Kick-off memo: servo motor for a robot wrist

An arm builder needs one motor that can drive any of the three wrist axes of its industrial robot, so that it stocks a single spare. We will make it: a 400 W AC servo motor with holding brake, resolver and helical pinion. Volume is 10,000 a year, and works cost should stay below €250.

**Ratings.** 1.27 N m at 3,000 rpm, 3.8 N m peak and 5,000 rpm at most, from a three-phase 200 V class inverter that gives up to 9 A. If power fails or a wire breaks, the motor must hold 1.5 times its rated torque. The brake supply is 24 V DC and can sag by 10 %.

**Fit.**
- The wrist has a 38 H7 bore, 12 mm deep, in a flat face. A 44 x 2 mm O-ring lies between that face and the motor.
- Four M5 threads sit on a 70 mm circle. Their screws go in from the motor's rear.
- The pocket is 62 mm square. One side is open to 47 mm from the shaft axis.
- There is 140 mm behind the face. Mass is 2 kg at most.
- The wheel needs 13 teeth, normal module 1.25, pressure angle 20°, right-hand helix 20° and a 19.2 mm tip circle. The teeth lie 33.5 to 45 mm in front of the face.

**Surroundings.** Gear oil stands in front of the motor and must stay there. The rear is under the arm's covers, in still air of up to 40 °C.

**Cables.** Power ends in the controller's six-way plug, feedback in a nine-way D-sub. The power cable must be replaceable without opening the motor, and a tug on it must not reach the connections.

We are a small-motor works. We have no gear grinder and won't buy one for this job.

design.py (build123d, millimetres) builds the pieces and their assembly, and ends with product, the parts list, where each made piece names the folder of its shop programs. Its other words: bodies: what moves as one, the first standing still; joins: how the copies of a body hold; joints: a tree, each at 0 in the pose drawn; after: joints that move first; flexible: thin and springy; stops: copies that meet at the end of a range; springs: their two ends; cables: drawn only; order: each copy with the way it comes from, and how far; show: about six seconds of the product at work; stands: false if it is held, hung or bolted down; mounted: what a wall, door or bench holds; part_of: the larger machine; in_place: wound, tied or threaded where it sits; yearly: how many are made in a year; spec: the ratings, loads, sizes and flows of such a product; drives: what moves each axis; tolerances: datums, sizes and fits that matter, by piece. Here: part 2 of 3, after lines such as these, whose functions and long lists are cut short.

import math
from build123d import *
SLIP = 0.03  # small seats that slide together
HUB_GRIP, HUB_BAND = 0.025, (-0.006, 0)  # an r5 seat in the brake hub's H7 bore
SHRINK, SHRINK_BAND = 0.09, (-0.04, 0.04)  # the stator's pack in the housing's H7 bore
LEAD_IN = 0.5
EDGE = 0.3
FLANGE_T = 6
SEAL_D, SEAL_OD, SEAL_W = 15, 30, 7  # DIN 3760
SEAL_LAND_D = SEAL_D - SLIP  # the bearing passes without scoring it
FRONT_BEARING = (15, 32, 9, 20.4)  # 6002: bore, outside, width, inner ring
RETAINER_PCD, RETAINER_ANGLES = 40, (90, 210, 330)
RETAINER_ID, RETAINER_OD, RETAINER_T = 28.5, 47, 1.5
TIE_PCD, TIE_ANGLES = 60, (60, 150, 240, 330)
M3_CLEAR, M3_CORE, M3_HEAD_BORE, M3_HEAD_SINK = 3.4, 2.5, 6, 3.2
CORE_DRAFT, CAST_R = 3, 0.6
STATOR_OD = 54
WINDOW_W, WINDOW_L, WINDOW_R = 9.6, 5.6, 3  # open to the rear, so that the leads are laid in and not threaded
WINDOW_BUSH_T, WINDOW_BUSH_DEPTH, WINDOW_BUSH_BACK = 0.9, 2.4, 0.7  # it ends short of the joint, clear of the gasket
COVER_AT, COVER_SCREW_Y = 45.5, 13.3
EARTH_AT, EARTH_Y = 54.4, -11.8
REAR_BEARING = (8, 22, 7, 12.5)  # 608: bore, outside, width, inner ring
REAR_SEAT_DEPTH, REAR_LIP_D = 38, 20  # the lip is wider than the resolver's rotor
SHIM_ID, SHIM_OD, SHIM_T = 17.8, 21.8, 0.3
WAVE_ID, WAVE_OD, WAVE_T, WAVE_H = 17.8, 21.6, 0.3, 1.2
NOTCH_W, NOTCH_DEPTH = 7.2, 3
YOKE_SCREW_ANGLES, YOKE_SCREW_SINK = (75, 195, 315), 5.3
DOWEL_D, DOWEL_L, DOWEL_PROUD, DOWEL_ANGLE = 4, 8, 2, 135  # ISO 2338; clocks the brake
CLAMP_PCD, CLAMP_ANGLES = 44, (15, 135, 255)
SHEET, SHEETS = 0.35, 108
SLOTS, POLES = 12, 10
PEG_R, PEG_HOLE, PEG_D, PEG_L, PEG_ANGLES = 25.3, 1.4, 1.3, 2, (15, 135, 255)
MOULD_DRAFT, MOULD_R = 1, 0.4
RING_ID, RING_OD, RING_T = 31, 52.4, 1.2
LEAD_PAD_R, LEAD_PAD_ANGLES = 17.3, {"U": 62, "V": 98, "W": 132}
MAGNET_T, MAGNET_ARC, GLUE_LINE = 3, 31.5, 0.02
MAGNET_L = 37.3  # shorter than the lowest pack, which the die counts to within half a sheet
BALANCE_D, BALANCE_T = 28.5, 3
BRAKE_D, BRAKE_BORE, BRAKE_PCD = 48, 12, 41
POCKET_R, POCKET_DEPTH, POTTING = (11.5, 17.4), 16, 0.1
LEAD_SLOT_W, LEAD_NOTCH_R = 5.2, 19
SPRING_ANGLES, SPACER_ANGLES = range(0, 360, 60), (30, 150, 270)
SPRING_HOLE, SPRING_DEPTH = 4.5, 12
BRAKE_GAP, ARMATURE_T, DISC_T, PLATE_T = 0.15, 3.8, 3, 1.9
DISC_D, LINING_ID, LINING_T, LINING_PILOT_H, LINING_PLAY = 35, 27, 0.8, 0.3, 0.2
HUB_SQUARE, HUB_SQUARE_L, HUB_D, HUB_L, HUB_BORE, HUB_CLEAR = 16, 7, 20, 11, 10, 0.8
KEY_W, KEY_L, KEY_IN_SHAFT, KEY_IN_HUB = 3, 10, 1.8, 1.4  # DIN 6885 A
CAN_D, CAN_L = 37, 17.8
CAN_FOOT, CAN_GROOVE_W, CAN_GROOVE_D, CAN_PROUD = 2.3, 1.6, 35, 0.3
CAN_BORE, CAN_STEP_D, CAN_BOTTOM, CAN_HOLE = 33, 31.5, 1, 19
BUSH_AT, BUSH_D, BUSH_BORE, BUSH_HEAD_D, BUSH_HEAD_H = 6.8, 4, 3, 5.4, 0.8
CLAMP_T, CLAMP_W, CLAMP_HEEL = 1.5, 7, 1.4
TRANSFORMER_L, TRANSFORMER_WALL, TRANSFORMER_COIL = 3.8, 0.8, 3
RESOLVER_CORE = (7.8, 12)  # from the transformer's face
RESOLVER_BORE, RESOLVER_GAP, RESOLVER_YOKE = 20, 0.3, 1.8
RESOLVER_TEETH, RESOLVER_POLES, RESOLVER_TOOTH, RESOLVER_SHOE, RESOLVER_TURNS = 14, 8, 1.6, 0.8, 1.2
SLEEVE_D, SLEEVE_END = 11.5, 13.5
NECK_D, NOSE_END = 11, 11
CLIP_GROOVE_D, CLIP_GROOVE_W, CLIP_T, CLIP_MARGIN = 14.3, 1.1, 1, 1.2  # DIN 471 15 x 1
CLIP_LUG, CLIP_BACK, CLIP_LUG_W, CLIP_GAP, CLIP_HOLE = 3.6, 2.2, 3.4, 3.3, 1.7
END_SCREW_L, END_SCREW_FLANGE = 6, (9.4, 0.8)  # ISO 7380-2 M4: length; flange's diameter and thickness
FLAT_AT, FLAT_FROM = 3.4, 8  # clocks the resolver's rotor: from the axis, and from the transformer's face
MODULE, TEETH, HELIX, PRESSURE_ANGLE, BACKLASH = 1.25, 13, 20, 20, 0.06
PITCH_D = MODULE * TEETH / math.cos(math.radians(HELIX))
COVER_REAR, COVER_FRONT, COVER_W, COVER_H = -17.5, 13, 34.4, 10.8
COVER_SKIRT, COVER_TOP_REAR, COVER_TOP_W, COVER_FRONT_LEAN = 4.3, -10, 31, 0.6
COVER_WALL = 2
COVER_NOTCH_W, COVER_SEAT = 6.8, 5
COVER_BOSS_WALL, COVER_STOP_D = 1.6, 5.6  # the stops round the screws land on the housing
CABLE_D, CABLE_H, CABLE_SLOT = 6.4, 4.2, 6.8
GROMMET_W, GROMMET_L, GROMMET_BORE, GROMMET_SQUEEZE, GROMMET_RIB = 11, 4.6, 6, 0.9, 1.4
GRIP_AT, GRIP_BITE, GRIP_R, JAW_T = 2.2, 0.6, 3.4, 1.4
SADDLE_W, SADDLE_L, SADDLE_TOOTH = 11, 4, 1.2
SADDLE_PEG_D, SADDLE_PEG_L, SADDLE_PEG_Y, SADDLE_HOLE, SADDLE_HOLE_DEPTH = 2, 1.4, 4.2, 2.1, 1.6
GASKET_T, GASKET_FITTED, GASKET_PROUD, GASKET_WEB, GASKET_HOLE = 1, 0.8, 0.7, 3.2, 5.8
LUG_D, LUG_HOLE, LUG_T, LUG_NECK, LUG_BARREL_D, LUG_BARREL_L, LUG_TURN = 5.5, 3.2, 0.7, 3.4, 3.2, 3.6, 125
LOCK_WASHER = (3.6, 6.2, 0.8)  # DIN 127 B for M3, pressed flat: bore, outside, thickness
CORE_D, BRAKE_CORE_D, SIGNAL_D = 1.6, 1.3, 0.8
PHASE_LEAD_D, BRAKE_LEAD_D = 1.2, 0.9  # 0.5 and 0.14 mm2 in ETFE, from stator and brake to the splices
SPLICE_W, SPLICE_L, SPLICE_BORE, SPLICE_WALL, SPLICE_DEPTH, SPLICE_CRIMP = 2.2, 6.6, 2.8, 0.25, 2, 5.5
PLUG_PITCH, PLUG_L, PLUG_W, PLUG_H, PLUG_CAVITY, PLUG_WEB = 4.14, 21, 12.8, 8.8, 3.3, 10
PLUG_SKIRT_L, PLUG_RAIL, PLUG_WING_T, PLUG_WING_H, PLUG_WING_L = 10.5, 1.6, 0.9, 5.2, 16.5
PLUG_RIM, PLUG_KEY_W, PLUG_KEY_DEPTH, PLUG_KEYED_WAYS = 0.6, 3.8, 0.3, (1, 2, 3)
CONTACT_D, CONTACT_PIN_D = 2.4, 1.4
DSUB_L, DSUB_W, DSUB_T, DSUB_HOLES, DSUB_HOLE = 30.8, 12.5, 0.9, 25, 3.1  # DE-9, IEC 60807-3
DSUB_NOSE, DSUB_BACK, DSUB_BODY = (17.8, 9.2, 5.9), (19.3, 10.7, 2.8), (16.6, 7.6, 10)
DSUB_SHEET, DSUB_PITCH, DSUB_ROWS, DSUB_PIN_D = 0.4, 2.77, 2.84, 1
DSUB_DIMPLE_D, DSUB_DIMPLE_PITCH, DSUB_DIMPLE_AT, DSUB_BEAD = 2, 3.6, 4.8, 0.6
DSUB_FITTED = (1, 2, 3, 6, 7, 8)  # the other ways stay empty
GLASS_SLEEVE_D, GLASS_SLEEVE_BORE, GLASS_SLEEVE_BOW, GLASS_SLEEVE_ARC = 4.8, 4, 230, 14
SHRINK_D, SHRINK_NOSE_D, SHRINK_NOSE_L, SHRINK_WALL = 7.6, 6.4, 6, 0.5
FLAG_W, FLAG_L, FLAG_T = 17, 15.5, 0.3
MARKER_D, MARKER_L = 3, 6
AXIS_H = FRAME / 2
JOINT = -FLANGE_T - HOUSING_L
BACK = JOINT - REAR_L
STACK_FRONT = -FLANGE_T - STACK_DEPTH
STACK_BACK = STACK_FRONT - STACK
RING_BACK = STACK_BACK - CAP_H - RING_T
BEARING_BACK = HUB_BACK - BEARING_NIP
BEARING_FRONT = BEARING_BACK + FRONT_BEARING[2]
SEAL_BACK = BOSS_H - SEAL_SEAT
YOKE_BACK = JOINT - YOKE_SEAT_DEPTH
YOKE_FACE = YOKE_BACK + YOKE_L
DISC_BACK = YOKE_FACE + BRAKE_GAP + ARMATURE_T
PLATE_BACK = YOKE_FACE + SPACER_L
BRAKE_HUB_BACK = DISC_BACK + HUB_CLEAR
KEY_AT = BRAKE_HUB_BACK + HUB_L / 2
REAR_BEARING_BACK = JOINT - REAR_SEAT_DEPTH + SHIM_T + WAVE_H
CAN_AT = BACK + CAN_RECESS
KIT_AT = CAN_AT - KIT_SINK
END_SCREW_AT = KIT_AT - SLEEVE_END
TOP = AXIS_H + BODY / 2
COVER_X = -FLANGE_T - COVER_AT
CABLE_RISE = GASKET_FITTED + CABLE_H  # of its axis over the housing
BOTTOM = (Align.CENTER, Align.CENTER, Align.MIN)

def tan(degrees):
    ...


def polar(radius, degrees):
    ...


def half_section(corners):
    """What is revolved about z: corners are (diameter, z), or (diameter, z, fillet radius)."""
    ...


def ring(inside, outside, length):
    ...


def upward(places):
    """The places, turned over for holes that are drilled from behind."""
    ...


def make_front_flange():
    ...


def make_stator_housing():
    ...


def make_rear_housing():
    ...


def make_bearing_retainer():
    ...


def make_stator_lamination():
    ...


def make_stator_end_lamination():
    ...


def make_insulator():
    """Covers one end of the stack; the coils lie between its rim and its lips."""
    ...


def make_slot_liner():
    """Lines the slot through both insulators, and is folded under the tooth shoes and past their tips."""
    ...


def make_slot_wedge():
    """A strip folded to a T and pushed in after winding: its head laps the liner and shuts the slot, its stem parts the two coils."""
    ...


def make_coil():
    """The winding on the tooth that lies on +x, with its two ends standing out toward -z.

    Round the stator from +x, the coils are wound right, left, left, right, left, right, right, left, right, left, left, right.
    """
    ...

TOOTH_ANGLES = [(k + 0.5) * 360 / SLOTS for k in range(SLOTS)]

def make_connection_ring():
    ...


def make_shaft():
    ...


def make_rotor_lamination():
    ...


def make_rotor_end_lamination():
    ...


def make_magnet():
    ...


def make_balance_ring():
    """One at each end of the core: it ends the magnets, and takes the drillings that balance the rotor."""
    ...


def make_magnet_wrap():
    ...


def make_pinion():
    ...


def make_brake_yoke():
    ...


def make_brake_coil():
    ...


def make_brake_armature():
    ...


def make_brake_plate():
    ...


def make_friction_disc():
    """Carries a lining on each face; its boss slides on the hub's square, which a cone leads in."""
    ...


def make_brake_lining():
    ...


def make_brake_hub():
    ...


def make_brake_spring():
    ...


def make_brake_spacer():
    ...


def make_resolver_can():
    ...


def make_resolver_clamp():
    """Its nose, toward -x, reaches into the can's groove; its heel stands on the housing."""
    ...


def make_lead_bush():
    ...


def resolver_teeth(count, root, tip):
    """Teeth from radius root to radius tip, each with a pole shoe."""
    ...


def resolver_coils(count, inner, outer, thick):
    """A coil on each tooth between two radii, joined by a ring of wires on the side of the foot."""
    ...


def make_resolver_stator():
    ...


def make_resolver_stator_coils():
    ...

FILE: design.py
def make_resolver_transformer():
    """The fixed half of the ring transformer, which passes the excitation to the rotor."""
    near, far, deep = TRANSFORMER_WALL, TRANSFORMER_L - TRANSFORMER_WALL, RESOLVER_BORE + 2 * (TRANSFORMER_COIL + TRANSFORMER_WALL)
    with BuildPart() as core:
        revolve(half_section([(RESOLVER_BORE, 0), (CAN_BORE - GLUE_LINE, 0), (CAN_BORE - GLUE_LINE, TRANSFORMER_L), (RESOLVER_BORE, TRANSFORMER_L), (RESOLVER_BORE, far), (deep, far), (deep, near), (RESOLVER_BORE, near)]), Axis.Z)
    return core.part


def make_resolver_primary():
    return ring(RESOLVER_BORE + 2 * TRANSFORMER_WALL, RESOLVER_BORE + 2 * (TRANSFORMER_COIL + TRANSFORMER_WALL), TRANSFORMER_L - 2 * TRANSFORMER_WALL)


def make_resolver_rotor():
    start, end = RESOLVER_CORE
    outside, foot, near, far = RESOLVER_BORE - 2 * RESOLVER_GAP, KIT_AT - REAR_BEARING_BACK, TRANSFORMER_WALL, TRANSFORMER_L - TRANSFORMER_WALL
    with BuildPart() as rotor:
        revolve(half_section([(REAR_BEARING[0], foot), (SLEEVE_D, foot), (SLEEVE_D, 0), (outside, 0), (outside, near), (SLEEVE_D, near), (SLEEVE_D, far), (outside, far), (outside, TRANSFORMER_L),
                              (SLEEVE_D, TRANSFORMER_L), (SLEEVE_D, SLEEVE_END), (REAR_BEARING[0], SLEEVE_END)]), Axis.Z)
        extrude(Pos(0, 0, start) * resolver_teeth(RESOLVER_POLES, SLEEVE_D / 2 - EDGE, outside / 2), end - start)
        with BuildSketch(Plane.XY.offset(FLAT_FROM + LEAD_IN)):  # meets the shaft's flat
            Circle(SLEEVE_D / 2 - LEAD_IN)
            with Locations((-FLAT_AT - SLIP, 0)):
                Rectangle(SLEEVE_D, SLEEVE_D, align=(Align.MAX, Align.CENTER), mode=Mode.INTERSECT)
        extrude(amount=SLEEVE_END - FLAT_FROM - LEAD_IN)
    return rotor.part


def make_resolver_rotor_coils():
    return resolver_coils(RESOLVER_POLES, SLEEVE_D / 2 + 0.1, RESOLVER_BORE / 2 - RESOLVER_GAP - RESOLVER_SHOE - EDGE, 1.2)


def make_resolver_secondary():
    return ring(SLEEVE_D, SLEEVE_D + 2 * TRANSFORMER_COIL, TRANSFORMER_L - 2 * TRANSFORMER_WALL)


# ---------------------------------------------------------------- Cable cover

def cover_body(wall=0.0):
    """The cover's outside, or with wall the room in it: its side view cut by its end view."""
    lean, high, skirt = tan(MOULD_DRAFT), COVER_H - wall, COVER_SKIRT - wall / 3
    with BuildPart() as body:
        with BuildSketch(Plane.XZ):
            Polygon((COVER_REAR + wall, 0), (COVER_FRONT - wall, 0), (COVER_FRONT - wall - COVER_FRONT_LEAN * high / COVER_H, high), (COVER_TOP_REAR + wall / 3, high),
                    (COVER_REAR + wall + lean * skirt, skirt), align=None)
        extrude(amount=COVER_W, both=True)
        with BuildSketch(Plane.YZ):
            half = [(COVER_W / 2 - wall, 0), (COVER_W / 2 - wall - lean * skirt, skirt), (COVER_TOP_W / 2 - 0.75 * wall, high)]
            Polygon(*half, *[(-y, z) for y, z in reversed(half)], align=None)
        extrude(amount=COVER_W, both=True, mode=Mode.INTERSECT)
    return body.part


GROMMET_FRONT = COVER_FRONT - COVER_WALL - COVER_FRONT_LEAN
COVER_SCREWS = [(0, side * COVER_SCREW_Y) for side in (-1, 1)]
COVER_NOTCHES = [(0, side * (COVER_SCREW_Y + COVER_NOTCH_W / 2)) for side in (-1, 1)]


def cover_notches():
    with BuildPart() as notches:
        with BuildSketch(Plane.XY.offset(COVER_SEAT)):
            with Locations(*COVER_NOTCHES):
                SlotCenterToCenter(COVER_NOTCH_W, COVER_NOTCH_W, rotation=90)
        extrude(amount=COVER_H, taper=-MOULD_DRAFT)
    return notches.part


def make_cable_cover():
    roof, bore = COVER_H - COVER_WALL, GASKET_FITTED + COVER_SEAT
    with BuildPart() as room:
        add(cover_body(COVER_WALL))
        with BuildSketch():  # bosses round the screws, and the grommet's box
            with Locations(*COVER_NOTCHES):
                SlotCenterToCenter(COVER_NOTCH_W, COVER_NOTCH_W + 2 * COVER_BOSS_WALL, rotation=90)
            with Locations((GROMMET_FRONT - GROMMET_L - GROMMET_RIB, 0)):
                Rectangle(COVER_FRONT, GROMMET_W + 2 * GROMMET_RIB, align=(Align.MIN, Align.CENTER))
        extrude(amount=COVER_H, taper=-MOULD_DRAFT, mode=Mode.SUBTRACT)
        with BuildSketch(Plane.XY.offset(roof)):
            with Locations((GROMMET_FRONT - GROMMET_L / 2, 0)):
                Rectangle(GROMMET_L, GROMMET_W)
        extrude(amount=-roof, taper=-MOULD_DRAFT)
        fillet(room.edges().filter_by_position(Axis.Z, roof - 0.01, roof + 0.01).filter_by(lambda e: e.center().X < GROMMET_FRONT - GROMMET_L - 0.5), MOULD_R)
    with BuildPart() as cover:
        add(cover_body())
        fillet(cover.edges().filter_by(lambda e: e.center().Z > 0.1 and (e.center().X > COVER_FRONT - 1 or e.center().X < COVER_TOP_REAR + 0.1 or e.center().Z > COVER_H - 0.1)), LEAD_IN)
        add(room.part, mode=Mode.SUBTRACT)
        with BuildSketch(Plane.XY.offset(CABLE_H)):  # the jaw, which lands on the saddle's cheeks
            with Locations((GRIP_AT, 0)):
                Rectangle(JAW_T, 2 * COVER_SCREW_Y - COVER_NOTCH_W)
        extrude(amount=roof + LEAD_IN - CABLE_H, taper=-MOULD_DRAFT)
        with Locations(Location((GRIP_AT, 0, CABLE_H + CABLE_D / 2 - GRIP_BITE - GRIP_R), (0, 90, 0))):
            Cylinder(GRIP_R, 2 * JAW_T, mode=Mode.SUBTRACT)
        add(cover_notches(), mode=Mode.SUBTRACT)
        with Locations(*[(x, y, -GASKET_FITTED) for x, y in COVER_SCREWS]):
            Cone(COVER_STOP_D / 2 - GASKET_FITTED * tan(MOULD_DRAFT), COVER_STOP_D / 2, GASKET_FITTED, align=BOTTOM)
            Cone(M3_CLEAR / 2 + bore * tan(MOULD_DRAFT), M3_CLEAR / 2, bore, align=BOTTOM, mode=Mode.SUBTRACT)
        with BuildSketch(Plane.YZ.offset(GROMMET_FRONT - GROMMET_L - GROMMET_RIB - LEAD_IN)):
            with Locations((0, CABLE_H)):
                Circle(CABLE_SLOT / 2)
            Trapezoid(CABLE_SLOT + 2 * CABLE_H * tan(MOULD_DRAFT), CABLE_H, 90 - MOULD_DRAFT, align=(Align.CENTER, Align.MIN))
        extrude(amount=COVER_FRONT, mode=Mode.SUBTRACT)
    return cover.part


def make_cable_saddle():
    """Stands on the housing by two pegs; a tooth at each end bites into the jacket."""
    with BuildPart() as saddle:
        with BuildSketch():
            RectangleRounded(SADDLE_L, SADDLE_W, LEAD_IN)
        extrude(amount=CABLE_RISE, taper=MOULD_DRAFT)
        with Locations(Location((0, 0, CABLE_RISE - CABLE_D / 2 + GRIP_BITE + GRIP_R), (0, 90, 0))):
            Cylinder(GRIP_R, SADDLE_L, mode=Mode.SUBTRACT)
        with Locations(Location((0, 0, CABLE_RISE), (0, 90, 0))):
            Cylinder(GRIP_R, SADDLE_L - 2 * SADDLE_TOOTH, mode=Mode.SUBTRACT)
        with Locations(*upward([(0, side * SADDLE_PEG_Y, 0) for side in (-1, 1)])):
            Cone(SADDLE_PEG_D / 2, SADDLE_PEG_D / 2 - SADDLE_PEG_L * tan(CORE_DRAFT), SADDLE_PEG_L, align=BOTTOM)
    return saddle.part


def make_cover_gasket():
    long, wide = COVER_FRONT - COVER_REAR + 2 * GASKET_PROUD, COVER_W + 2 * GASKET_PROUD
    middle = (COVER_FRONT + COVER_REAR) / 2
    with BuildSketch() as opening:
        with Locations((middle - long / 2 + GASKET_WEB, 0)):
            Rectangle(GROMMET_FRONT - GROMMET_L - GROMMET_RIB - (middle - long / 2 + GASKET_WEB), wide - 2 * GASKET_WEB, align=(Align.MIN, Align.CENTER))
        with Locations(*COVER_SCREWS):
            Circle(GASKET_HOLE / 2 + GASKET_WEB, mode=Mode.SUBTRACT)
        fillet(opening.vertices(), LEAD_IN)
    with BuildPart() as gasket:
        with BuildSketch():
            with Locations((middle, 0)):
                RectangleRounded(long, wide, 2 * LEAD_IN)
            add(opening.sketch, mode=Mode.SUBTRACT)
            with Locations(*COVER_SCREWS):
                Circle(GASKET_HOLE / 2, mode=Mode.SUBTRACT)
        extrude(amount=GASKET_T)
    return gasket.part


def make_cable_grommet():
    """z runs along the cable; it is taller than its box, so that the cover squeezes it onto the jacket."""
    low = CABLE_RISE - GASKET_T
    with BuildPart() as grommet:
        with BuildSketch():
            with Locations((0, -low)):
                RectangleRounded(GROMMET_W, COVER_H - COVER_WALL - CABLE_H + low + GROMMET_SQUEEZE, LEAD_IN, align=(Align.CENTER, Align.MIN))
            Circle(GROMMET_BORE / 2, mode=Mode.SUBTRACT)
        extrude(amount=GROMMET_L)
    return grommet.part


def make_window_bush():
    """Lines the three sides of the housing's window, so that the leads don't chafe; its collar lies on z = 0, and the joint at x = 0."""
    with BuildSketch() as window:
        RectangleRounded(2 * WINDOW_L, WINDOW_W, WINDOW_R)
    with BuildPart() as bush:
        extrude(offset(window.sketch, -2 * GLUE_LINE, mode=Mode.PRIVATE), -WINDOW_BUSH_DEPTH)
        extrude(offset(window.sketch, LEAD_IN, mode=Mode.PRIVATE), WINDOW_BUSH_T)
        extrude(offset(window.sketch, -WINDOW_BUSH_T, mode=Mode.PRIVATE), WINDOW_BUSH_DEPTH, both=True, mode=Mode.SUBTRACT)
        split(bisect_by=Plane.YZ.offset(WINDOW_BUSH_BACK))
    return bush.part


# ---------------------------------------------------------------- Standard parts

SOCKET_HEADS = {2.5: (4.5, 2), 3: (5.5, 2.5)}  # ISO 4762: head diameter, key
PAN_HEADS = {2.5: (5, 2.1), 3: (5.6, 2.4)}  # ISO 7045: head diameter, height
BUTTON_HEADS = {2.5: (4.7, 1.4, 1.5), 4: (7.6, 2.2, 2.5)}  # ISO 7380: head diameter, height, key


def screw_shank(size, length):
    tip = 0.12 * size
    return [(size, 0), (size, tip - length), (size - 2 * tip, -length), (0, -length)]


def make_socket_screw(size, length):
    head, key = SOCKET_HEADS[size]
    with BuildPart() as screw:
        revolve(half_section([(0, size), (head - 0.5, size), (head, 0.9 * size), (head, 0), *screw_shank(size, length)]), Axis.Z)
        with BuildSketch(Plane.XY.offset(size)):
            RegularPolygon(key / 2, 6, major_radius=False)
        extrude(amount=-0.55 * size, mode=Mode.SUBTRACT)
    return screw.part


def make_button_screw(size, length):
    head, high, key = BUTTON_HEADS[size]
    with BuildPart() as screw:
        revolve(half_section([(0, high), (0.4 * head, high), (0.8 * head, 0.65 * high), (head, 0.15 * high), (head, 0), *screw_shank(size, length)]), Axis.Z)
        with BuildSketch(Plane.XY.offset(high)):
            RegularPolygon(key / 2, 6, major_radius=False)
        extrude(amount=-0.7 * high, mode=Mode.SUBTRACT)
    return screw.part


def make_resolver_screw():
    flange, thick = END_SCREW_FLANGE
    with BuildPart() as screw:
        add(make_button_screw(4, END_SCREW_L))
        add(ring(4, flange, thick))
    return screw.part


def make_pan_screw(size, length):
    head, high = PAN_HEADS[size]
    with BuildPart() as screw:
        revolve(half_section([(0, high), (head, high, 0.55 * high), (head, 0), *screw_shank(size, length)]), Axis.Z)
        with BuildSketch(Plane.XY.offset(high)):
            Rectangle(size, size / 4)
            Rectangle(size / 4, size)
        extrude(amount=-high / 2, mode=Mode.SUBTRACT)
    return screw.part


def make_lock_washer():
    _, outside, thick = LOCK_WASHER
    with BuildPart() as washer:
        add(ring(*LOCK_WASHER))
        with Locations(Location((outside / 2, 0, thick / 2), (30, 0, 0))):  # the slanting split
            Box(outside / 2, EDGE, 4 * thick, mode=Mode.SUBTRACT)
    return washer.part


def make_inner_ring(bearing):
    bore, _, width, inner = bearing
    return ring(bore, inner, width)


def make_outer_ring(bearing):
    """With the balls and the recessed seals."""
    _, outside, width, inner = bearing
    seal, lip = outside - 0.3 * (outside - inner), inner + 0.1
    with BuildPart() as outer:
        revolve(half_section([(lip, EDGE), (seal, EDGE), (seal, 0), (outside, 0, EDGE), (outside, width, EDGE), (seal, width), (seal, width - EDGE), (lip, width - EDGE)]), Axis.Z)
    return outer.part


def make_shaft_seal():
    """Its open side, with the sprung lip, faces the gearbox at +z."""
    room = SEAL_OD - SEAL_LAND_D
    case = [(0.93, 0), (1, 0.1), (1, 0.9), (0.93, 1), (0.76, 1), (0.72, 0.95), (0.72, 0.28)]
    lip = [(0.3, 0.28), (0.25, 0.42), (0.3, 0.56), (0.3, 0.76), (0.36, 0.8), (0.36, 0.88), (0.3, 0.95), (0.23, 0.95), (0, 0.72), (0.205, 0.28), (0.22, 0)]
    with BuildPart() as seal:
        revolve(half_section([(SEAL_LAND_D + a * room, b * SEAL_W) for a, b in case + lip]), Axis.Z)
        with Locations((0, 0, 0.66 * SEAL_W)):
            Torus((SEAL_LAND_D + 0.34 * room) / 2, 0.07 * SEAL_W)
    return seal.part


def make_wave_washer():
    """Drawn at its working height; unloaded it stands 2 mm high."""
    wave = (WAVE_H - WAVE_T) / 2
    rims = [Edge.make_spline([(*polar(d / 2, a), wave + wave * math.cos(math.radians(3 * a))) for a in range(0, 360, 10)], periodic=True) for d in (WAVE_ID, WAVE_OD)]
    with BuildPart() as washer:
        extrude(Face.make_surface_from_curves(*rims), amount=WAVE_T, dir=(0, 0, 1))
    return washer.part


def make_circlip():
    inner, across = CLIP_GROOVE_D / 2, (CLIP_GAP + CLIP_LUG_W) / 2
    with BuildPart() as clip:
        with BuildSketch() as flat:
            with Locations((0, 0.2 * CLIP_BACK)):
                Circle(inner + 0.8 * CLIP_BACK)
            with Locations((-across, -0.6 * inner), (across, -0.6 * inner)):
                Rectangle(CLIP_LUG_W, inner + CLIP_LUG, align=(Align.CENTER, Align.MAX))
            Circle(inner + CLIP_LUG, mode=Mode.INTERSECT)
            Circle(inner, mode=Mode.SUBTRACT)
            Rectangle(CLIP_GAP, inner + 2 * CLIP_LUG, align=(Align.CENTER, Align.MAX), mode=Mode.SUBTRACT)
            fillet(flat.vertices(), EDGE)
            down = math.sqrt((inner + CLIP_LUG - CLIP_HOLE) ** 2 - across ** 2)
            with Locations((-across, -down), (across, -down)):
                Circle(CLIP_HOLE / 2, mode=Mode.SUBTRACT)
        extrude(amount=CLIP_T)
    return clip.part


def make_key():
    with BuildPart() as key:
        with BuildSketch():
            SlotOverall(KEY_L, KEY_W)
        extrude(amount=KEY_W)
    return key.part


def make_dowel():
    with BuildPart() as dowel:
        Cylinder(DOWEL_D / 2, DOWEL_L, align=BOTTOM)
        chamfer(dowel.edges().filter_by(GeomType.CIRCLE), EDGE)
    return dowel.part


def make_splice():
    """Pressed oval: both wires enter its skirt at z = 0, and their stripped ends are crimped in the barrel beyond."""
    with BuildPart() as splice:
        with BuildSketch():
            SlotOverall(SPLICE_BORE + 2 * SPLICE_WALL, SPLICE_W)
        extrude(amount=SPLICE_L)
        fillet(splice.faces().sort_by(Axis.Z)[-1].edges(), LEAD_IN)
        with BuildSketch():
            SlotOverall(SPLICE_BORE, SPLICE_W - 2 * SPLICE_WALL)
        extrude(amount=SPLICE_DEPTH, mode=Mode.SUBTRACT)
    return splice.part


def make_earth_lug():
    with BuildPart() as lug:
        with BuildSketch():
            Circle(LUG_D / 2)
            Rectangle(LUG_NECK + LEAD_IN, 0.8 * LUG_BARREL_D, align=(Align.MIN, Align.CENTER))
            Circle(LUG_HOLE / 2, mode=Mode.SUBTRACT)
        extrude(amount=LUG_T)
        with BuildSketch(Plane.YZ.offset(LUG_NECK)):
            with Locations((0, LUG_BARREL_D / 2 + 0.05)):
                Circle(LUG_BARREL_D / 2)
                Circle(CORE_D / 2 + 0.05, mode=Mode.SUBTRACT)
        extrude(amount=LUG_BARREL_L)
    return lug.part


PLUG_WAYS = [(column * PLUG_PITCH, row * PLUG_PITCH / 2) for row in (1, -1) for column in (-1, 0, 1)]


def make_power_plug():
    """Six-way cap housing with panel latches; z runs from its wire end to its mouth."""
    with BuildPart() as plug:
        with BuildSketch():
            RectangleRounded(PLUG_W, PLUG_H, LEAD_IN)
        extrude(amount=PLUG_L)
        with BuildSketch():  # rails that guard the latches
            with GridLocations(0, PLUG_H - 1, 1, 2):
                Rectangle(PLUG_W + 2 * PLUG_RAIL, 1)
        extrude(amount=PLUG_SKIRT_L)
        with Locations((0, PLUG_H / 2), (0, -PLUG_H / 2)):  # a rim round the wire end of both faces
            Box(PLUG_W + 2 * PLUG_RAIL, 2 * PLUG_RIM, 2 * PLUG_RIM, align=BOTTOM)
            with GridLocations(PLUG_W + PLUG_RAIL, 0, 2, 1):
                Box(PLUG_RAIL, 2 * PLUG_RIM, PLUG_SKIRT_L, align=BOTTOM)
        with Locations((PLUG_W / 2, PLUG_H / 2, PLUG_SKIRT_L)):  # one corner of the nose is stepped down
            Box(2 * PLUG_KEY_W, 2 * PLUG_KEY_DEPTH, PLUG_L, align=BOTTOM, mode=Mode.SUBTRACT)
        with BuildSketch(Plane.XZ) as wing:
            root, out = PLUG_W / 2, PLUG_W / 2 + PLUG_RAIL
            Polygon((root, 0), (out, 0), (out, 2), (out + LEAD_IN, 2), (out + LEAD_IN, PLUG_SKIRT_L), (out, PLUG_SKIRT_L + LEAD_IN), (out, PLUG_WING_L), (out - PLUG_WING_T, PLUG_WING_L),
                    (out - PLUG_WING_T, 2), (root, 2), align=None)
            mirror(about=Plane.YZ)
        extrude(amount=PLUG_WING_H / 2, both=True)
        with BuildSketch(Plane.XY.offset(PLUG_L)):
            for k, way in enumerate(PLUG_WAYS):
                with Locations(way):
                    RectangleRounded(PLUG_CAVITY, PLUG_CAVITY, (0.2, 1)[k in PLUG_KEYED_WAYS])  # square and rounded ways key it
        extrude(amount=PLUG_WEB - PLUG_L, mode=Mode.SUBTRACT)
        with Locations(*PLUG_WAYS):
            Cylinder(CONTACT_D / 2, PLUG_L, align=BOTTOM, mode=Mode.SUBTRACT)
    return plug.part


def make_power_contact():
    with BuildPart() as contact:
        revolve(half_section([(0, 2), (CONTACT_D, 2), (CONTACT_D, PLUG_WEB), (CONTACT_PIN_D, PLUG_WEB), (CONTACT_PIN_D, PLUG_L - 5, LEAD_IN), (0, PLUG_L - 5)]), Axis.Z)
    return contact.part


def d_outline(long, wide):
    with BuildSketch() as sketch:
        Trapezoid(long + 0.8, wide, 80, rotation=180)
        fillet(sketch.vertices(), wide / 4)
    return sketch.sketch


DSUB_PINS = [(k * DSUB_PITCH, DSUB_ROWS / 2) for k in range(-2, 3)] + [((k + 0.5) * DSUB_PITCH, -DSUB_ROWS / 2) for k in range(-2, 2)]


def make_feedback_shell():
    """z runs from the flange's back toward the mouth."""
    with BuildPart() as shell:
        with BuildSketch():
            RectangleRounded(DSUB_L, DSUB_W, 1)
            with GridLocations(DSUB_HOLES, 0, 2, 1):
                Circle(DSUB_HOLE / 2, mode=Mode.SUBTRACT)
        extrude(amount=DSUB_T)
        extrude(d_outline(*DSUB_NOSE[:2]), DSUB_T + DSUB_NOSE[2])
        extrude(d_outline(*(v + DSUB_BEAD for v in DSUB_NOSE[:2])), DSUB_T + 2 * DSUB_BEAD)
        extrude(d_outline(*DSUB_BACK[:2]), -DSUB_BACK[2])
        extrude(d_outline(*(v - 2 * DSUB_SHEET for v in DSUB_NOSE[:2])), DSUB_L, mode=Mode.SUBTRACT)
        extrude(d_outline(*DSUB_BODY[:2]), -DSUB_L, mode=Mode.SUBTRACT)
        for side in (-1, 1):  # dimples that earth the mating shell
            with Locations(Plane((0, side * (DSUB_NOSE[1] + DSUB_DIMPLE_D - DSUB_SHEET) / 2, DSUB_DIMPLE_AT), x_dir=(1, 0, 0), z_dir=(0, side, 0))):
                with GridLocations(DSUB_DIMPLE_PITCH, 0, 3, 1):
                    Sphere(DSUB_DIMPLE_D / 2, mode=Mode.SUBTRACT)
    return shell.part


def make_feedback_insert():
    with BuildPart() as insert:
        extrude(d_outline(*DSUB_BODY[:2]), -DSUB_BODY[2])
        extrude(d_outline(*(v - 2 * DSUB_SHEET for v in DSUB_NOSE[:2])), DSUB_T)
        with Locations(*DSUB_PINS):
            Hole(DSUB_PIN_D / 2)
    return insert.part


def make_feedback_pin():
    tip, tail = DSUB_NOSE[2], LEAD_IN - DSUB_BODY[2]
    with BuildPart() as pin:
        revolve(half_section([(0, tail), (DSUB_PIN_D, tail), (DSUB_PIN_D, tip, 0.4), (0, tip)]), Axis.Z)
    return pin.part


def make_shrink_sleeve(length):
    step = length - SHRINK_NOSE_L
    outside = [(SHRINK_D, 0), (SHRINK_D, step - 1), (SHRINK_NOSE_D, step + 1), (SHRINK_NOSE_D, length)]
    with BuildPart() as sleeve:
        revolve(half_section(outside + [(d - 2 * SHRINK_WALL, z) for d, z in reversed(outside)]), Axis.Z)
    return sleeve.part


def make_glass_sleeve():
    """It starts along +z and bows toward +x."""
    with BuildPart() as sleeve:
        with BuildSketch():
            Circle(GLASS_SLEEVE_D / 2)
            Circle(GLASS_SLEEVE_BORE / 2, mode=Mode.SUBTRACT)
        revolve(axis=Axis((GLASS_SLEEVE_BOW, 0, 0), (0, 1, 0)), revolution_arc=GLASS_SLEEVE_ARC)
    return sleeve.part


def make_cable_flag(length):
    with BuildPart() as flag:
        Cylinder(CABLE_D / 2 + 0.1 + FLAG_T, length, align=BOTTOM)
        with Locations((0, -CABLE_D / 2 - 0.1, 0)):
            Box(FLAG_L, FLAG_T * 1.5, FLAG_W, align=(Align.MIN, Align.CENTER, Align.MIN))
        Cylinder(CABLE_D / 2 + 0.1, length, align=BOTTOM, mode=Mode.SUBTRACT)
    return flag.part


# ---------------------------------------------------------------- Places

MOTOR = Location(Plane(origin=(0, 0, AXIS_H), x_dir=(0, 1, 0), z_dir=(1, 0, 0)))


def at(station, angle=0, radius=0, back=False):
    """A place on the shaft's axis, or on a circle round it; back turns the piece's +z to the rear."""
    return MOTOR * Rot(0, 0, angle) * Pos(radius, 0, station) * Rot(0, 180 * back, 0)


def frame(origin, along, across):
    along = Vector(along).normalized()
    return Plane(origin=origin, z_dir=along, x_dir=Vector(across) - along * Vector(across).dot(along))


COVER = Pos(COVER_X, 0, TOP + GASKET_FITTED)
CABLE_Z = TOP + CABLE_RISE
EARTH = Location((-FLANGE_T - EARTH_AT, EARTH_Y, TOP), (0, 0, LUG_TURN))

GLASS_SLEEVE = frame((-83.5, -16, 72.5), (0.8, -0.38, -0.47), (-0.55, -0.12, -0.82))
SIGNAL_ARCH = [(-111.5, -2, 56), (-107, -4.5, 62.5), (-96, -10.5, 68.5)]
FEEDBACK_PLUG = frame((-36.5, -45, 31), (0.66, -0.56, -0.5), (-0.27, -0.8, 0.54))
CABLE_ARCH = [(-18, 0, 67.5), (-6, 0, 71), (15, 1, 72), (36.5, 2, 66), (46.5, 1.5, 59), (55.5, -0.5, 49)]
FLAG, FLAG_SLEEVE_L = frame((65, -7, 32), (0, -0.7, -0.71), (1, 0, 0)), 26
SHRINK_SLEEVE, SHRINK_L = frame((61.5, -37, 8.5), (-0.4, -0.91, -0.1), (1, 0, 0)), 24
MARKER = frame((50.7, -66, 7), (-0.45, -0.9, 0), (1, 0, 0))
POWER_PLUG = frame((35.8, -76, PLUG_H / 2 + PLUG_RIM), (*polar(-1, 33), 0), (*polar(1, -57), 0))


def point(place, *local):
    return (Location(place) * Pos(*local)).position


def lead(d, finish, *stops):
    """A cable through points, or through (point, direction) pairs."""
    stops = [(Vector(s[0]), Vector(s[1])) if isinstance(s, tuple) and len(s) == 2 else (Vector(s), None) for s in stops]
    through = []
    for k, (here, way) in enumerate(stops):
        if way is None:
            way = (here - stops[k - 1][0]).normalized() + (stops[k + 1][0] - here).normalized()
        through.append(["frame", [round(v, 2) for v in here], [round(v, 3) for v in way.normalized()]])
    return {"d": d, "finish": finish, "through": through}


def along(plane, z, x=0, y=0):
    return point(plane, x, y, z), plane.z_dir


AHEAD, BEHIND, UP = Vector(1, 0, 0), Vector(-1, 0, 0), Vector(0, 0, 1)
JACKET_START = COVER_X + GRIP_AT - SADDLE_L / 2 - 1
JACKET_END = SHRINK_L - SHRINK_NOSE_L - 2
LAY_R = 1.7  # the cores' circle in the jacket

# Under the cover five splices lie across the housing, three below and two on top
# Places are from the joint along the housing, across it, and over its top; a rise is where a lead leaves the window, and how it leans there.
SPLICE_Y, SPLICE_ROWS, SPLICE_COLUMNS = 7.4, (2.5, 6.3), (2.4, 5.3, 8.2)
SPLICES = {name: frame((JOINT + SPLICE_COLUMNS[column], SPLICE_Y, TOP + SPLICE_ROWS[row]), (0, 1, 0), UP)
           for name, (row, column) in {"U": (0, 0), "V": (0, 1), "W": (0, 2), "brake +": (1, 1), "brake -": (1, 2)}.items()}
RISES = {"U": ((1.1, 2.6, 1), 55), "V": ((2.6, 1.1, 0.5), 55), "W": ((3.6, 0.1, 0.5), 55), "brake +": ((1.6, 0.9, 3), 40), "brake -": ((2, -0.5, 3), 45)}
EARTH_LOOP = (3.2, 0.5, 5.5)


def under_cover(place):
    return Vector(JOINT, 0, TOP) + place


def in_jacket(angle):
    y, z = polar(LAY_R, angle)
    return Vector(JACKET_START, y, CABLE_Z + z), AHEAD


def to_splice(name, d):
    place, lean = RISES[name]
    return [(under_cover(place), UP.rotate(Axis.X, -lean)), *[along(SPLICES[name], z, (d - SPLICE_BORE) / 2) for z in (0, SPLICE_CRIMP)]]

def phase_lead(phase, finish):
    pad = at(RING_BACK, LEAD_PAD_ANGLES[phase], LEAD_PAD_R).position
    toward = Vector(0, RISES[phase][0][1] - pad.Y, AXIS_H + RING_OD / 2 - pad.Z).normalized()
    return lead(PHASE_LEAD_D, finish, (pad, toward + BEHIND * 0.8), *to_splice(phase, PHASE_LEAD_D))


def brake_lead(name, side):
    y, high = side * (BRAKE_LEAD_D + 0.1) / 2, AXIS_H + LEAD_NOTCH_R + LEAD_SLOT_W / 2
    return lead(BRAKE_LEAD_D, "yellow plastic", (Vector(YOKE_FACE - 10, y, AXIS_H + POCKET_R[1] - POTTING), UP), (Vector(YOKE_FACE - 5, y, high), AHEAD), (Vector(JOINT - 3, y, high), AHEAD),
                *to_splice(name, BRAKE_LEAD_D))


def cover_core(d, finish, name, lay):
    out = [(place, -way) for place, way in (along(SPLICES[name], z, (SPLICE_BORE - d) / 2) for z in (SPLICE_CRIMP, 0))]
    return lead(d, finish, *out, in_jacket(lay))


def earth_core(lay):
    """It lies in a loop, and so is the last core to come taut."""
    barrel = [(point(EARTH, LUG_NECK + x, 0, LUG_BARREL_D / 2 + 0.05), (*polar(1, LUG_TURN), 0)) for x in (1, LUG_BARREL_L)]
    return lead(CORE_D, "green plastic", *barrel, under_cover(EARTH_LOOP), in_jacket(lay))


def plug_core(d, finish, way, lay, *stops):
    x, y = polar(LAY_R, lay)
    return lead(d, finish, along(SHRINK_SLEEVE, JACKET_END, x, y), along(SHRINK_SLEEVE, SHRINK_L, x, y), *stops, along(POWER_PLUG, -1, *PLUG_WAYS[way]), along(POWER_PLUG, 2, *PLUG_WAYS[way]))


def in_glass_sleeve(share, x, y):
    return along(Plane(GLASS_SLEEVE.location * Pos(GLASS_SLEEVE_BOW, 0) * Rot(0, share * GLASS_SLEEVE_ARC, 0) * Pos(-GLASS_SLEEVE_BOW, 0)), 0, x, y)


def signal_wire(finish, pin, lay):
    a, b = polar(SIGNAL_D + 0.1, lay)
    bush = Vector(CAN_AT - BUSH_AT + b, a, AXIS_H)
    return lead(SIGNAL_D, finish, (bush + UP * (CAN_BORE / 2 - RESOLVER_YOKE - LEAD_IN), UP), (bush + UP * (CAN_D / 2 + BUSH_HEAD_H), UP),
                *[Vector(p) + Vector(b * (1 - k / 2), a, -b * k / 2) for k, p in enumerate(SIGNAL_ARCH)],
                *[in_glass_sleeve(share, b, -a) for share in (0, 0.5, 1)], along(FEEDBACK_PLUG, -DSUB_BODY[2], *DSUB_PINS[pin - 1]))


if __name__ == "__main__":
    stator_sheet, rotor_sheet, insulator, liner, coil, magnet = make_stator_lamination(), make_rotor_lamination(), make_insulator(), make_slot_liner(), make_coil(), make_magnet()
    spring, spacer, clamp, contact, pin = make_brake_spring(), make_brake_spacer(), make_resolver_clamp(), make_power_contact(), make_feedback_pin()
    flange_screw, tie_screw, yoke_screw, plate_screw = make_socket_screw(3, 8), make_socket_screw(3, 45), make_socket_screw(3, 12), make_button_screw(2.5, 12)
    retainer_screw, clamp_screw, cover_screw = make_button_screw(2.5, 6), make_pan_screw(2.5, 6), make_pan_screw(3, 10)
    balance_ring, wedge, lining, splice = make_balance_ring(), make_slot_wedge(), make_brake_lining(), make_splice()
    middle, resolver = (STACK_FRONT + STACK_BACK) / 2, at(KIT_AT, back=True)
    assembly = Compound(children=[
        at(0) * make_front_flange(),  # Front flange-1
        at(-FLANGE_T) * make_stator_housing(),  # Stator housing-1
        at(JOINT) * make_rear_housing(),  # Rear housing-1
        *[at(-M3_HEAD_SINK, a, TIE_PCD / 2) * flange_screw for a in TIE_ANGLES],  # Flange screw
        *[at(BACK + NOTCH_DEPTH, a, TIE_PCD / 2, back=True) * tie_screw for a in TIE_ANGLES],  # Tie screw
        at(SEAL_BACK) * make_shaft_seal(),  # Shaft seal-1
        at(BEARING_BACK) * make_outer_ring(FRONT_BEARING),  # Front bearing outer ring-1
        at(BEARING_BACK) * make_inner_ring(FRONT_BEARING),  # Front bearing inner ring-1
        at(BEARING_BACK - RETAINER_T) * make_bearing_retainer(),  # Bearing retainer-1
        *[at(BEARING_BACK - RETAINER_T, a, RETAINER_PCD / 2, back=True) * retainer_screw for a in RETAINER_ANGLES],  # Retainer screw
        at(BEARING_FRONT) * make_circlip(),  # Circlip-1
        at(STACK_FRONT - SHEET) * make_stator_end_lamination(),  # Stator end lamination-1
        *[at(STACK_FRONT - (k + 1) * SHEET) * stator_sheet for k in range(1, SHEETS)],  # Stator lamination
        at(STACK_FRONT) * insulator,  # Insulator-1
        at(STACK_BACK, 2 * PEG_ANGLES[0] - 180, back=True) * insulator,  # Insulator-2
        *[at(middle, k * 360 / SLOTS) * liner for k in range(SLOTS)],  # Slot liner
        *[at(middle, a) * coil for a in TOOTH_ANGLES],  # Coil
        *[at(middle, k * 360 / SLOTS) * wedge for k in range(SLOTS)],  # Slot wedge
        at(RING_BACK) * make_connection_ring(),  # Connection ring-1
        at(0) * make_shaft(),  # Shaft-1
        at(STACK_FRONT - SHEET) * make_rotor_end_lamination(),  # Rotor end lamination-1
        *[at(STACK_FRONT - (k + 1) * SHEET) * rotor_sheet for k in range(1, SHEETS)],  # Rotor lamination
        *[at(station) * balance_ring for station in (STACK_FRONT, STACK_BACK - BALANCE_T)],  # Balance ring
        *[at(STACK_FRONT - MAGNET_L, k * 360 / POLES) * magnet for k in range(POLES)],  # Magnet
        at(STACK_FRONT - MAGNET_L) * make_magnet_wrap(),  # Magnet wrap-1
        at(NOSE_END) * make_pinion(),  # Pinion-1
        at(KEY_AT, 0, HUB_BORE / 2 - KEY_IN_SHAFT) * Rot(0, 90, 0) * make_key(),  # Hub key-1
        at(BRAKE_HUB_BACK) * make_brake_hub(),  # Brake hub-1
        at(YOKE_BACK) * make_brake_yoke(),  # Brake yoke-1
        at(YOKE_BACK - DOWEL_PROUD, DOWEL_ANGLE, BRAKE_PCD / 2) * make_dowel(),  # Yoke dowel-1
        at(YOKE_FACE - POCKET_DEPTH) * make_brake_coil(),  # Brake coil-1
        *[at(YOKE_FACE - SPRING_DEPTH, a, BRAKE_PCD / 2) * spring for a in SPRING_ANGLES],  # Brake spring
        *[at(YOKE_FACE, a, BRAKE_PCD / 2) * spacer for a in SPACER_ANGLES],  # Brake spacer
        at(YOKE_FACE + BRAKE_GAP) * make_brake_armature(),  # Brake armature-1
        at(DISC_BACK, 45) * make_friction_disc(),  # Friction disc-1
        *[at(station) * lining for station in (DISC_BACK, PLATE_BACK - LINING_T)],  # Brake lining
        at(PLATE_BACK) * make_brake_plate(),  # Brake plate-1
        *[at(PLATE_BACK + PLATE_T, a, BRAKE_PCD / 2) * plate_screw for a in SPACER_ANGLES],  # Plate screw
        *[at(BACK + YOKE_SCREW_SINK, a, BRAKE_PCD / 2, back=True) * yoke_screw for a in YOKE_SCREW_ANGLES],  # Yoke screw
        at(REAR_BEARING_BACK) * make_outer_ring(REAR_BEARING),  # Rear bearing outer ring-1
        at(REAR_BEARING_BACK) * make_inner_ring(REAR_BEARING),  # Rear bearing inner ring-1
        at(REAR_BEARING_BACK - WAVE_H) * make_wave_washer(),  # Wave washer-1
        at(JOINT - REAR_SEAT_DEPTH) * ring(SHIM_ID, SHIM_OD, SHIM_T),  # Shim-1
        at(CAN_AT, back=True) * make_resolver_can(),  # Resolver can-1
        resolver * make_resolver_stator(),  # Resolver stator-1
        resolver * make_resolver_stator_coils(),  # Resolver stator coils-1
        resolver * make_resolver_transformer(),  # Resolver transformer-1
        at(KIT_AT - TRANSFORMER_WALL, back=True) * make_resolver_primary(),  # Resolver primary-1
        resolver * make_resolver_rotor(),  # Resolver rotor-1
        resolver * make_resolver_rotor_coils(),  # Resolver rotor coils-1
        at(KIT_AT - TRANSFORMER_WALL, back=True) * make_resolver_secondary(),  # Resolver secondary-1
        at(END_SCREW_AT, back=True) * make_resolver_screw(),  # Resolver screw-1
        Pos(CAN_AT - BUSH_AT, 0, AXIS_H + CAN_D / 2) * make_lead_bush(),  # Lead bush-1
        *[at(CAN_AT - CAN_FOOT - CLAMP_T, a, CLAMP_PCD / 2) * clamp for a in CLAMP_ANGLES],  # Resolver clamp
        *[at(CAN_AT - CAN_FOOT - CLAMP_T, a, CLAMP_PCD / 2, back=True) * clamp_screw for a in CLAMP_ANGLES],  # Clamp screw
        Pos(JOINT, 0, TOP) * make_window_bush(),  # Window bush-1
        Pos(COVER_X, 0, TOP) * make_cover_gasket(),  # Cover gasket-1
        Pos(COVER_X + GRIP_AT, 0, TOP) * make_cable_saddle(),  # Cable saddle-1
        *[place.location * splice for place in SPLICES.values()],  # Splice
        Pos(COVER_X + GROMMET_FRONT - GROMMET_L, 0, CABLE_Z - AXIS_H) * MOTOR * make_cable_grommet(),  # Cable grommet-1
        COVER * make_cable_cover(),  # Cable cover-1
        *[COVER * Pos(0, side * COVER_SCREW_Y, COVER_SEAT) * cover_screw for side in (-1, 1)],  # Cover screw
        EARTH * make_earth_lug(),  # Earth lug-1
        EARTH * Pos(0, 0, LUG_T) * make_lock_washer(),  # Earth washer-1
        EARTH * Pos(0, 0, LUG_T + LOCK_WASHER[2]) * make_pan_screw(3, 5),  # Earth screw-1
        FLAG.location * make_cable_flag(FLAG_SLEEVE_L),  # Cable flag-1
        SHRINK_SLEEVE.location * make_shrink_sleeve(SHRINK_L),  # Shrink sleeve-1
        MARKER.location * ring(CORE_D + 0.1, MARKER_D, MARKER_L),  # Core marker-1
        POWER_PLUG.location * make_power_plug(),  # Power plug-1
        *[POWER_PLUG.location * Pos(*way) * contact for way in PLUG_WAYS],  # Power contact
        GLASS_SLEEVE.location * make_glass_sleeve(),  # Glass sleeve-1
        FEEDBACK_PLUG.location * make_feedback_shell(),  # Feedback plug shell-1
        FEEDBACK_PLUG.location * make_feedback_insert(),  # Feedback plug insert-1
        *[FEEDBACK_PLUG.location * Pos(*DSUB_PINS[n - 1]) * pin for n in DSUB_FITTED],  # Feedback plug pin
    ])


def copies(piece, count):
    return [f"{piece}-{k + 1}" for k in range(count)]


def made(material, finish, folder):
    return {"folder": folder, "material": material, "finish": finish}


def put(names, way, travel, **more):
    return {"put": [names] if isinstance(names, str) else names, "from": list(way), "travel": travel, **more}


def pack(name, sheets):
    """The die stacks the sheets as it blanks them."""
    return {"group": name, "steps": [{"put": sheets[:1]}, *[put(sheet, BEHIND, 2) for sheet in sheets[1:]]]}


STATOR_SHEETS, ROTOR_SHEETS = ([f"{core} end lamination-1", *copies(f"{core} lamination", SHEETS - 1)] for core in ("Stator", "Rotor"))
COILS, LINERS, WEDGES, MAGNETS = copies("Coil", SLOTS), copies("Slot liner", SLOTS), copies("Slot wedge", SLOTS), copies("Magnet", POLES)
BALANCE_RINGS, LININGS, CLAMPS = copies("Balance ring", 2), copies("Brake lining", 2), copies("Resolver clamp", len(CLAMP_ANGLES))
RESOLVER_FIXED = ["Resolver stator-1", "Resolver stator coils-1", "Resolver transformer-1", "Resolver primary-1"]
RESOLVER_TURNING = ["Resolver rotor-1", "Resolver rotor coils-1", "Resolver secondary-1"]
RESOLVER = "brushless resolver kit, size 15, one speed, 7 V 10 kHz"
POWER_CONNECTOR = "six-way crimp plug, 4.14 mm pitch, 600 V 9 A"
FEEDBACK_CONNECTOR = "D-sub plug DE-9, male, crimp"
RATED_TORQUE, PEAK_TORQUE = 1.27, 3.8  # N m
TOOTH_LOAD = Vector(tan(HELIX), 1, -tan(PRESSURE_ANGLE) / math.cos(math.radians(HELIX))) * (2000 * PEAK_TORQUE / PITCH_D)  # N, from a wheel above the pinion

product = {
    "name": "Robot wrist servo motor with pinion",
    "yearly": 10000,
    "part_of": "industrial robot wrist",
    "stands": False,
    "mounted": ["Front flange-1"],
    "pieces": {
        "Front flange": made("aluminium A380", "aluminium", "front_flange"),
        "Stator housing": made("aluminium 6063-T6", "bright aluminium", "stator_housing"),
        "Rear housing": made("aluminium A380", "#a9aaac matt aluminium", "rear_housing"),
        "Bearing retainer": made("steel DC01", "zinc steel", "bearing_retainer"),
        "Stator lamination": made("electrical steel M270-35A", "dark steel", "stator_lamination"),
        "Stator end lamination": made("electrical steel M270-35A", "dark steel", "stator_end_lamination"),
        "Rotor lamination": made("electrical steel M270-35A", "dark steel", "rotor_lamination"),
        "Rotor end lamination": made("electrical steel M270-35A", "dark steel", "rotor_end_lamination"),
        "Balance ring": made("brass C260", "brass", "balance_ring"),
        "Insulator": made("PPS-GF40", "white plastic", "insulator"),
        "Connection ring": made("FR4", "green", "connection_ring"),
        "Shaft": made("alloy steel 42CrMo4", "steel", "shaft"),
        "Pinion": made("case-hardening steel 16MnCr5", "bright steel", "pinion"),
        "Brake yoke": made("free-cutting steel 11SMnPb30", "zinc steel", "brake_yoke"),
        "Brake armature": made("steel DC01", "steel", "brake_armature"),
        "Brake plate": made("steel DC01", "steel", "brake_plate"),
        "Friction disc": made("free-cutting steel 11SMnPb30", "dark steel", "friction_disc"),
        "Brake hub": made("free-cutting steel 11SMnPb30", "steel", "brake_hub"),
        "Brake spacer": made("stainless steel 303", "stainless steel", "brake_spacer"),
        "Brake spring": made("spring steel", "spring steel", "brake_spring"),
        "Resolver can": made("free-cutting steel 11SMnPb30", "bright zinc steel", "resolver_can"),
        "Cable cover": made("PBT-GF30 V0", "#38353b plastic", "cable_cover"),
        "Cable saddle": made("PBT-GF30 V0", "#38353b plastic", "cable_saddle"),
        "Cover gasket": made("silicone", "light grey rubber", "cover_gasket"),
        "Cable grommet": made("silicone", "black rubber", "cable_grommet"),
        "Window bush": made("silicone", "black rubber", "window_bush"),
        "Flange screw": {"bought": "ISO4762 M3x8", "finish": "blackened steel"},
        "Tie screw": {"bought": "ISO4762 M3x45", "finish": "blackened steel"},
        "Yoke screw": {"bought": "ISO4762 M3x12", "finish": "blackened steel"},
        "Plate screw": {"bought": "ISO7380 M2.5x12", "finish": "blackened steel"},
        "Retainer screw": {"bought": "ISO7380 M2.5x6", "finish": "blackened steel"},
        "Clamp screw": {"bought": "ISO7045 M2.5x6", "finish": "nickel"},
        "Cover screw": {"bought": "ISO7045 M3x10", "finish": "blackened steel"},
        "Earth screw": {"bought": "ISO7045 M3x5", "finish": "nickel"},
        "Yoke dowel": {"bought": "ISO2338 4x8"},
        "Resolver screw": {"bought": "flanged button head screw M4 x 6, ISO 7380-2", "material": "steel", "finish": "blackened steel", "grams": 1.3,
                           "threads": [{"male": True, "d": 4, "pitch": 0.7, "from": [0, 0, 0], "to": [0, 0, -END_SCREW_L]}]},
        "Earth washer": {"bought": "spring lock washer M3, DIN 127 B, 3.1 x 6.2 x 0.8", "material": "zinc steel", "finish": "zinc steel", "grams": 0.114},
        # Both bearings are ordered with seals and grease for 150 C
        "Front bearing outer ring": {"bought": "BEARING 6002", "grams": 21},
        "Front bearing inner ring": {"bought": "BEARING 6002", "grams": 10},
        "Rear bearing outer ring": {"bought": "BEARING 608", "grams": 8},
        "Rear bearing inner ring": {"bought": "BEARING 608", "grams": 4},
        "Shaft seal": {"bought": "rotary shaft seal 15 x 30 x 7, type A, FKM", "material": "rubber FKM", "finish": "#5a3a30 rubber", "grams": 7.5},
        "Circlip": {"bought": "shaft circlip DIN 471 15 x 1, groove 14.3 x 1.1", "material": "spring steel", "finish": "blackened spring steel", "grams": 0.72},
        "Wave washer": {"bought": "wave spring washer for bearing 608, 21.6 x 17.8 x 0.3, 30 N", "material": "spring steel", "finish": "bright steel", "grams": 0.28, "flexible": True},
        "Shim": {"bought": "bearing shim ring 17.8 x 21.8 x 0.3, steel", "material": "spring steel", "finish": "steel", "grams": 0.3},
        "Hub key": {"bought": "parallel key DIN6885 A 3 x 3 x 10, steel C45", "material": "steel C45", "finish": "bright steel", "grams": 0.66},
        "Slot liner": {"bought": "aramid insulating paper 0.2, class H", "material": "aramid paper", "finish": "#e6dcbe plastic", "grams": 0.24},
        "Slot wedge": {"bought": "formed aramid slot closure 0.25, T section, class H", "material": "aramid paper", "finish": "#e6dcbe plastic", "grams": 0.21},
        "Coil": {"bought": "enamelled copper wire 0.5, grade 2, class H, motor winding of 54 turns", "material": "copper", "finish": "copper", "grams": 10},  # the wire is bought, and needle wound on the tooth
        "Magnet": {"bought": "neodymium arc magnet N45SH, 37.3 x 3", "material": "neodymium", "finish": "nickel", "grams": 6},
        "Magnet wrap": {"bought": "glass fibre banding tape with epoxy resin", "material": "glass fibre", "finish": "#d8cfa0 plastic", "grams": 1.3},
        "Brake coil": {"bought": "potted brake coil 24 V 10 W", "material": "copper", "finish": "copper", "grams": 45},
        "Brake lining": {"bought": "ground friction lining ring 35 x 27 x 0.8, asbestos-free, friction 0.45 on steel and 0.4 at least", "material": "organic brake lining", "finish": "#4a3a2c plastic", "grams": 0.6},
        "Resolver stator": {"bought": RESOLVER, "material": "laminated silicon steel", "finish": "dark steel", "grams": 10},
        "Resolver stator coils": {"bought": RESOLVER, "material": "copper", "finish": "copper", "grams": 9},
        "Resolver transformer": {"bought": RESOLVER, "material": "soft iron", "finish": "steel", "grams": 11},
        "Resolver primary": {"bought": RESOLVER, "material": "copper", "finish": "copper", "grams": 3},
        "Resolver rotor": {"bought": RESOLVER, "material": "soft iron", "finish": "steel", "grams": 12},
        "Resolver rotor coils": {"bought": RESOLVER, "material": "copper", "finish": "copper", "grams": 3.5},
        "Resolver secondary": {"bought": RESOLVER, "material": "copper", "finish": "copper", "grams": 2},
        "Resolver clamp": {"bought": "synchro clamp (mounting clip) for size 15, M2.5", "material": "steel", "finish": "nickel", "grams": 0.5},
        "Lead bush": {"bought": "rubber lead bush for a 4 mm hole, bore 3", "material": "silicone", "finish": "black rubber", "grams": 0.05},
        "Earth lug": {"bought": "bare ring terminal 0.5 mm2, M3", "material": "copper", "finish": "tin", "grams": 0.3},
        "Splice": {"bought": "closed-end crimp splice for 2 x 0.5 mm2, insulated, 300 V 10 A", "material": "copper", "finish": "white plastic", "grams": 0.2},
        "Power plug": {"bought": POWER_CONNECTOR, "material": "PA6 V0", "finish": "#e8e2d8 plastic", "grams": 2},
        "Power contact": {"bought": POWER_CONNECTOR, "material": "brass", "finish": "tin", "grams": 0.2},
        "Feedback plug shell": {"bought": FEEDBACK_CONNECTOR, "material": "steel", "finish": "nickel", "grams": 4},
        "Feedback plug insert": {"bought": FEEDBACK_CONNECTOR, "material": "PBT-GF30 V0", "finish": "black plastic", "grams": 1.8},
        "Feedback plug pin": {"bought": FEEDBACK_CONNECTOR, "material": "brass", "finish": "gold", "grams": 0.1},
        "Glass sleeve": {"bought": "braided glass sleeving, bore 4", "material": "glass fibre", "finish": "#e9e7e1 plastic", "grams": 0.5},
        "Shrink sleeve": {"bought": "heat-shrink sleeve 9.5 / 4.8", "material": "polyolefin", "finish": "black plastic", "grams": 0.3},
        "Core marker": {"bought": "wire marker sleeve for a 1.6 mm core", "material": "PVC", "finish": "#e6b81e plastic", "grams": 0.04},
        "Cable flag": {"bought": "wrap-round cable flag, polyester", "material": "PET", "finish": "#dfe4e4 plastic", "grams": 0.3},
    },
    "tolerances": {
        **{name: {"features": [{"at": [(STATOR_OD + SHRINK) / 2, 0, SHEET / 2], "size": list(SHRINK_BAND)}]} for name in ("Stator lamination", "Stator end lamination")},
        "Shaft": {"features": [{"at": [-(HUB_BORE + HUB_GRIP) / 2, 0, KEY_AT], "size": list(HUB_BAND)}]},
    },
    "bodies": {
        "frame": ["Front flange-1"],
        # The friction disc turns with the rotor, but floats along the hub by up to the brake's gap
        "rotor": ["Shaft-1", "Pinion-1", *ROTOR_SHEETS, *BALANCE_RINGS, *MAGNETS, "Magnet wrap-1", "Front bearing inner ring-1", "Rear bearing inner ring-1", "Circlip-1", "Hub key-1", "Brake hub-1",
                  "Friction disc-1", *LININGS, *RESOLVER_TURNING, "Resolver screw-1"],
        "armature": ["Brake armature-1"],
    },
    # All screws are set with thread locker, but for the earth screw, which has a lock washer.
    "joins": [
        *[[sheet, "Stator housing-1", "press"] for sheet in STATOR_SHEETS],  # the housing is heated and shrunk on over a retaining compound for 175 C, which bonds the pack too
        *[[sheet, "Shaft-1", "press"] for sheet in ROTOR_SHEETS + BALANCE_RINGS],
        *[[a, b, "crimp"] for stack in (STATOR_SHEETS, ROTOR_SHEETS) for a, b in zip(stack, stack[1:])],  # each stud is clinched into the pit before it
        # One dip in impregnating varnish bonds stack, insulators, liners, coils, wedges and ring wherever they touch
        ["Insulator-1", STATOR_SHEETS[0], "glue"], ["Insulator-2", STATOR_SHEETS[-1], "glue"],
        *[[liner, "Insulator-1", "glue"] for liner in LINERS],
        *[[coil, "Insulator-1", "glue"] for coil in COILS],
        *[[wedge, liner, "glue"] for wedge, liner in zip(WEDGES, LINERS)],
        *[[coil, "Connection ring-1", "solder"] for coil in COILS],
        ["Connection ring-1", "Insulator-2", "glue"],
        *[[magnet, BALANCE_RINGS[0], "glue"] for magnet in MAGNETS],  # they are bedded in epoxy on all the core's sheets too
        *[[magnet, "Magnet wrap-1", "glue"] for magnet in MAGNETS],
        ["Pinion-1", "Shaft-1", "press"], ["Brake hub-1", "Shaft-1", "press"],
        ["Front bearing inner ring-1", "Shaft-1", "press"], ["Rear bearing inner ring-1", "Shaft-1", "press"],
        ["Front flange-1", "Stator housing-1", "press"], ["Rear housing-1", "Stator housing-1", "press"],
        ["Shaft seal-1", "Front flange-1", "press"], ["Circlip-1", "Shaft-1", "snap"],
        *[[clamp, "Resolver can-1", "clamp"] for clamp in CLAMPS],  # rigid cleats, whose screws press the can's foot on the housing
        ["Brake coil-1", "Brake yoke-1", "glue"],  # potting resin
        ["Yoke dowel-1", "Brake yoke-1", "press"],
        *[[lining, "Friction disc-1", "glue"] for lining in LININGS],  # phenolic adhesive, cured in a press
        ["Resolver stator-1", "Resolver can-1", "glue"], ["Resolver transformer-1", "Resolver can-1", "glue"],
        ["Window bush-1", "Stator housing-1", "glue"], ["Lead bush-1", "Resolver can-1", "glue"],  # silicone, which also anchors the wires in the lead bush
    ],
    "joints": [
        {"name": "shaft", "type": "hinge", "on": "frame", "moves": "rotor", "at": [0, 0, AXIS_H], "axis": [1, 0, 0], "after": {"brake release": BRAKE_GAP}},
        # The brake's coil pulls the armature off the disc, and the springs put it back.
        {"name": "brake release", "type": "slide", "on": "frame", "moves": "armature", "at": [YOKE_FACE, 0, AXIS_H], "axis": [-1, 0, 0], "range": [0, BRAKE_GAP]},
    ],
    "stops": [
        {"joint": "brake release", "at": 0, "between": ["Brake armature-1", LININGS[0]]},
        {"joint": "brake release", "at": BRAKE_GAP, "between": ["Brake armature-1", "Brake yoke-1"]},
    ],
    "springs": [{"copy": name, "from": ["frame", list(at(YOKE_FACE - SPRING_DEPTH, a, BRAKE_PCD / 2).position)], "to": ["armature", list(at(YOKE_FACE + BRAKE_GAP, a, BRAKE_PCD / 2).position)]}
                for name, a in zip(copies("Brake spring", len(SPRING_ANGLES)), SPRING_ANGLES)],
    "drives": [
        {"joint": "shaft", "by": ["Coil-1", "Magnet-1"], "rated": RATED_TORQUE, "peak": PEAK_TORQUE, "speed": 30000, "brake": True},
    ],
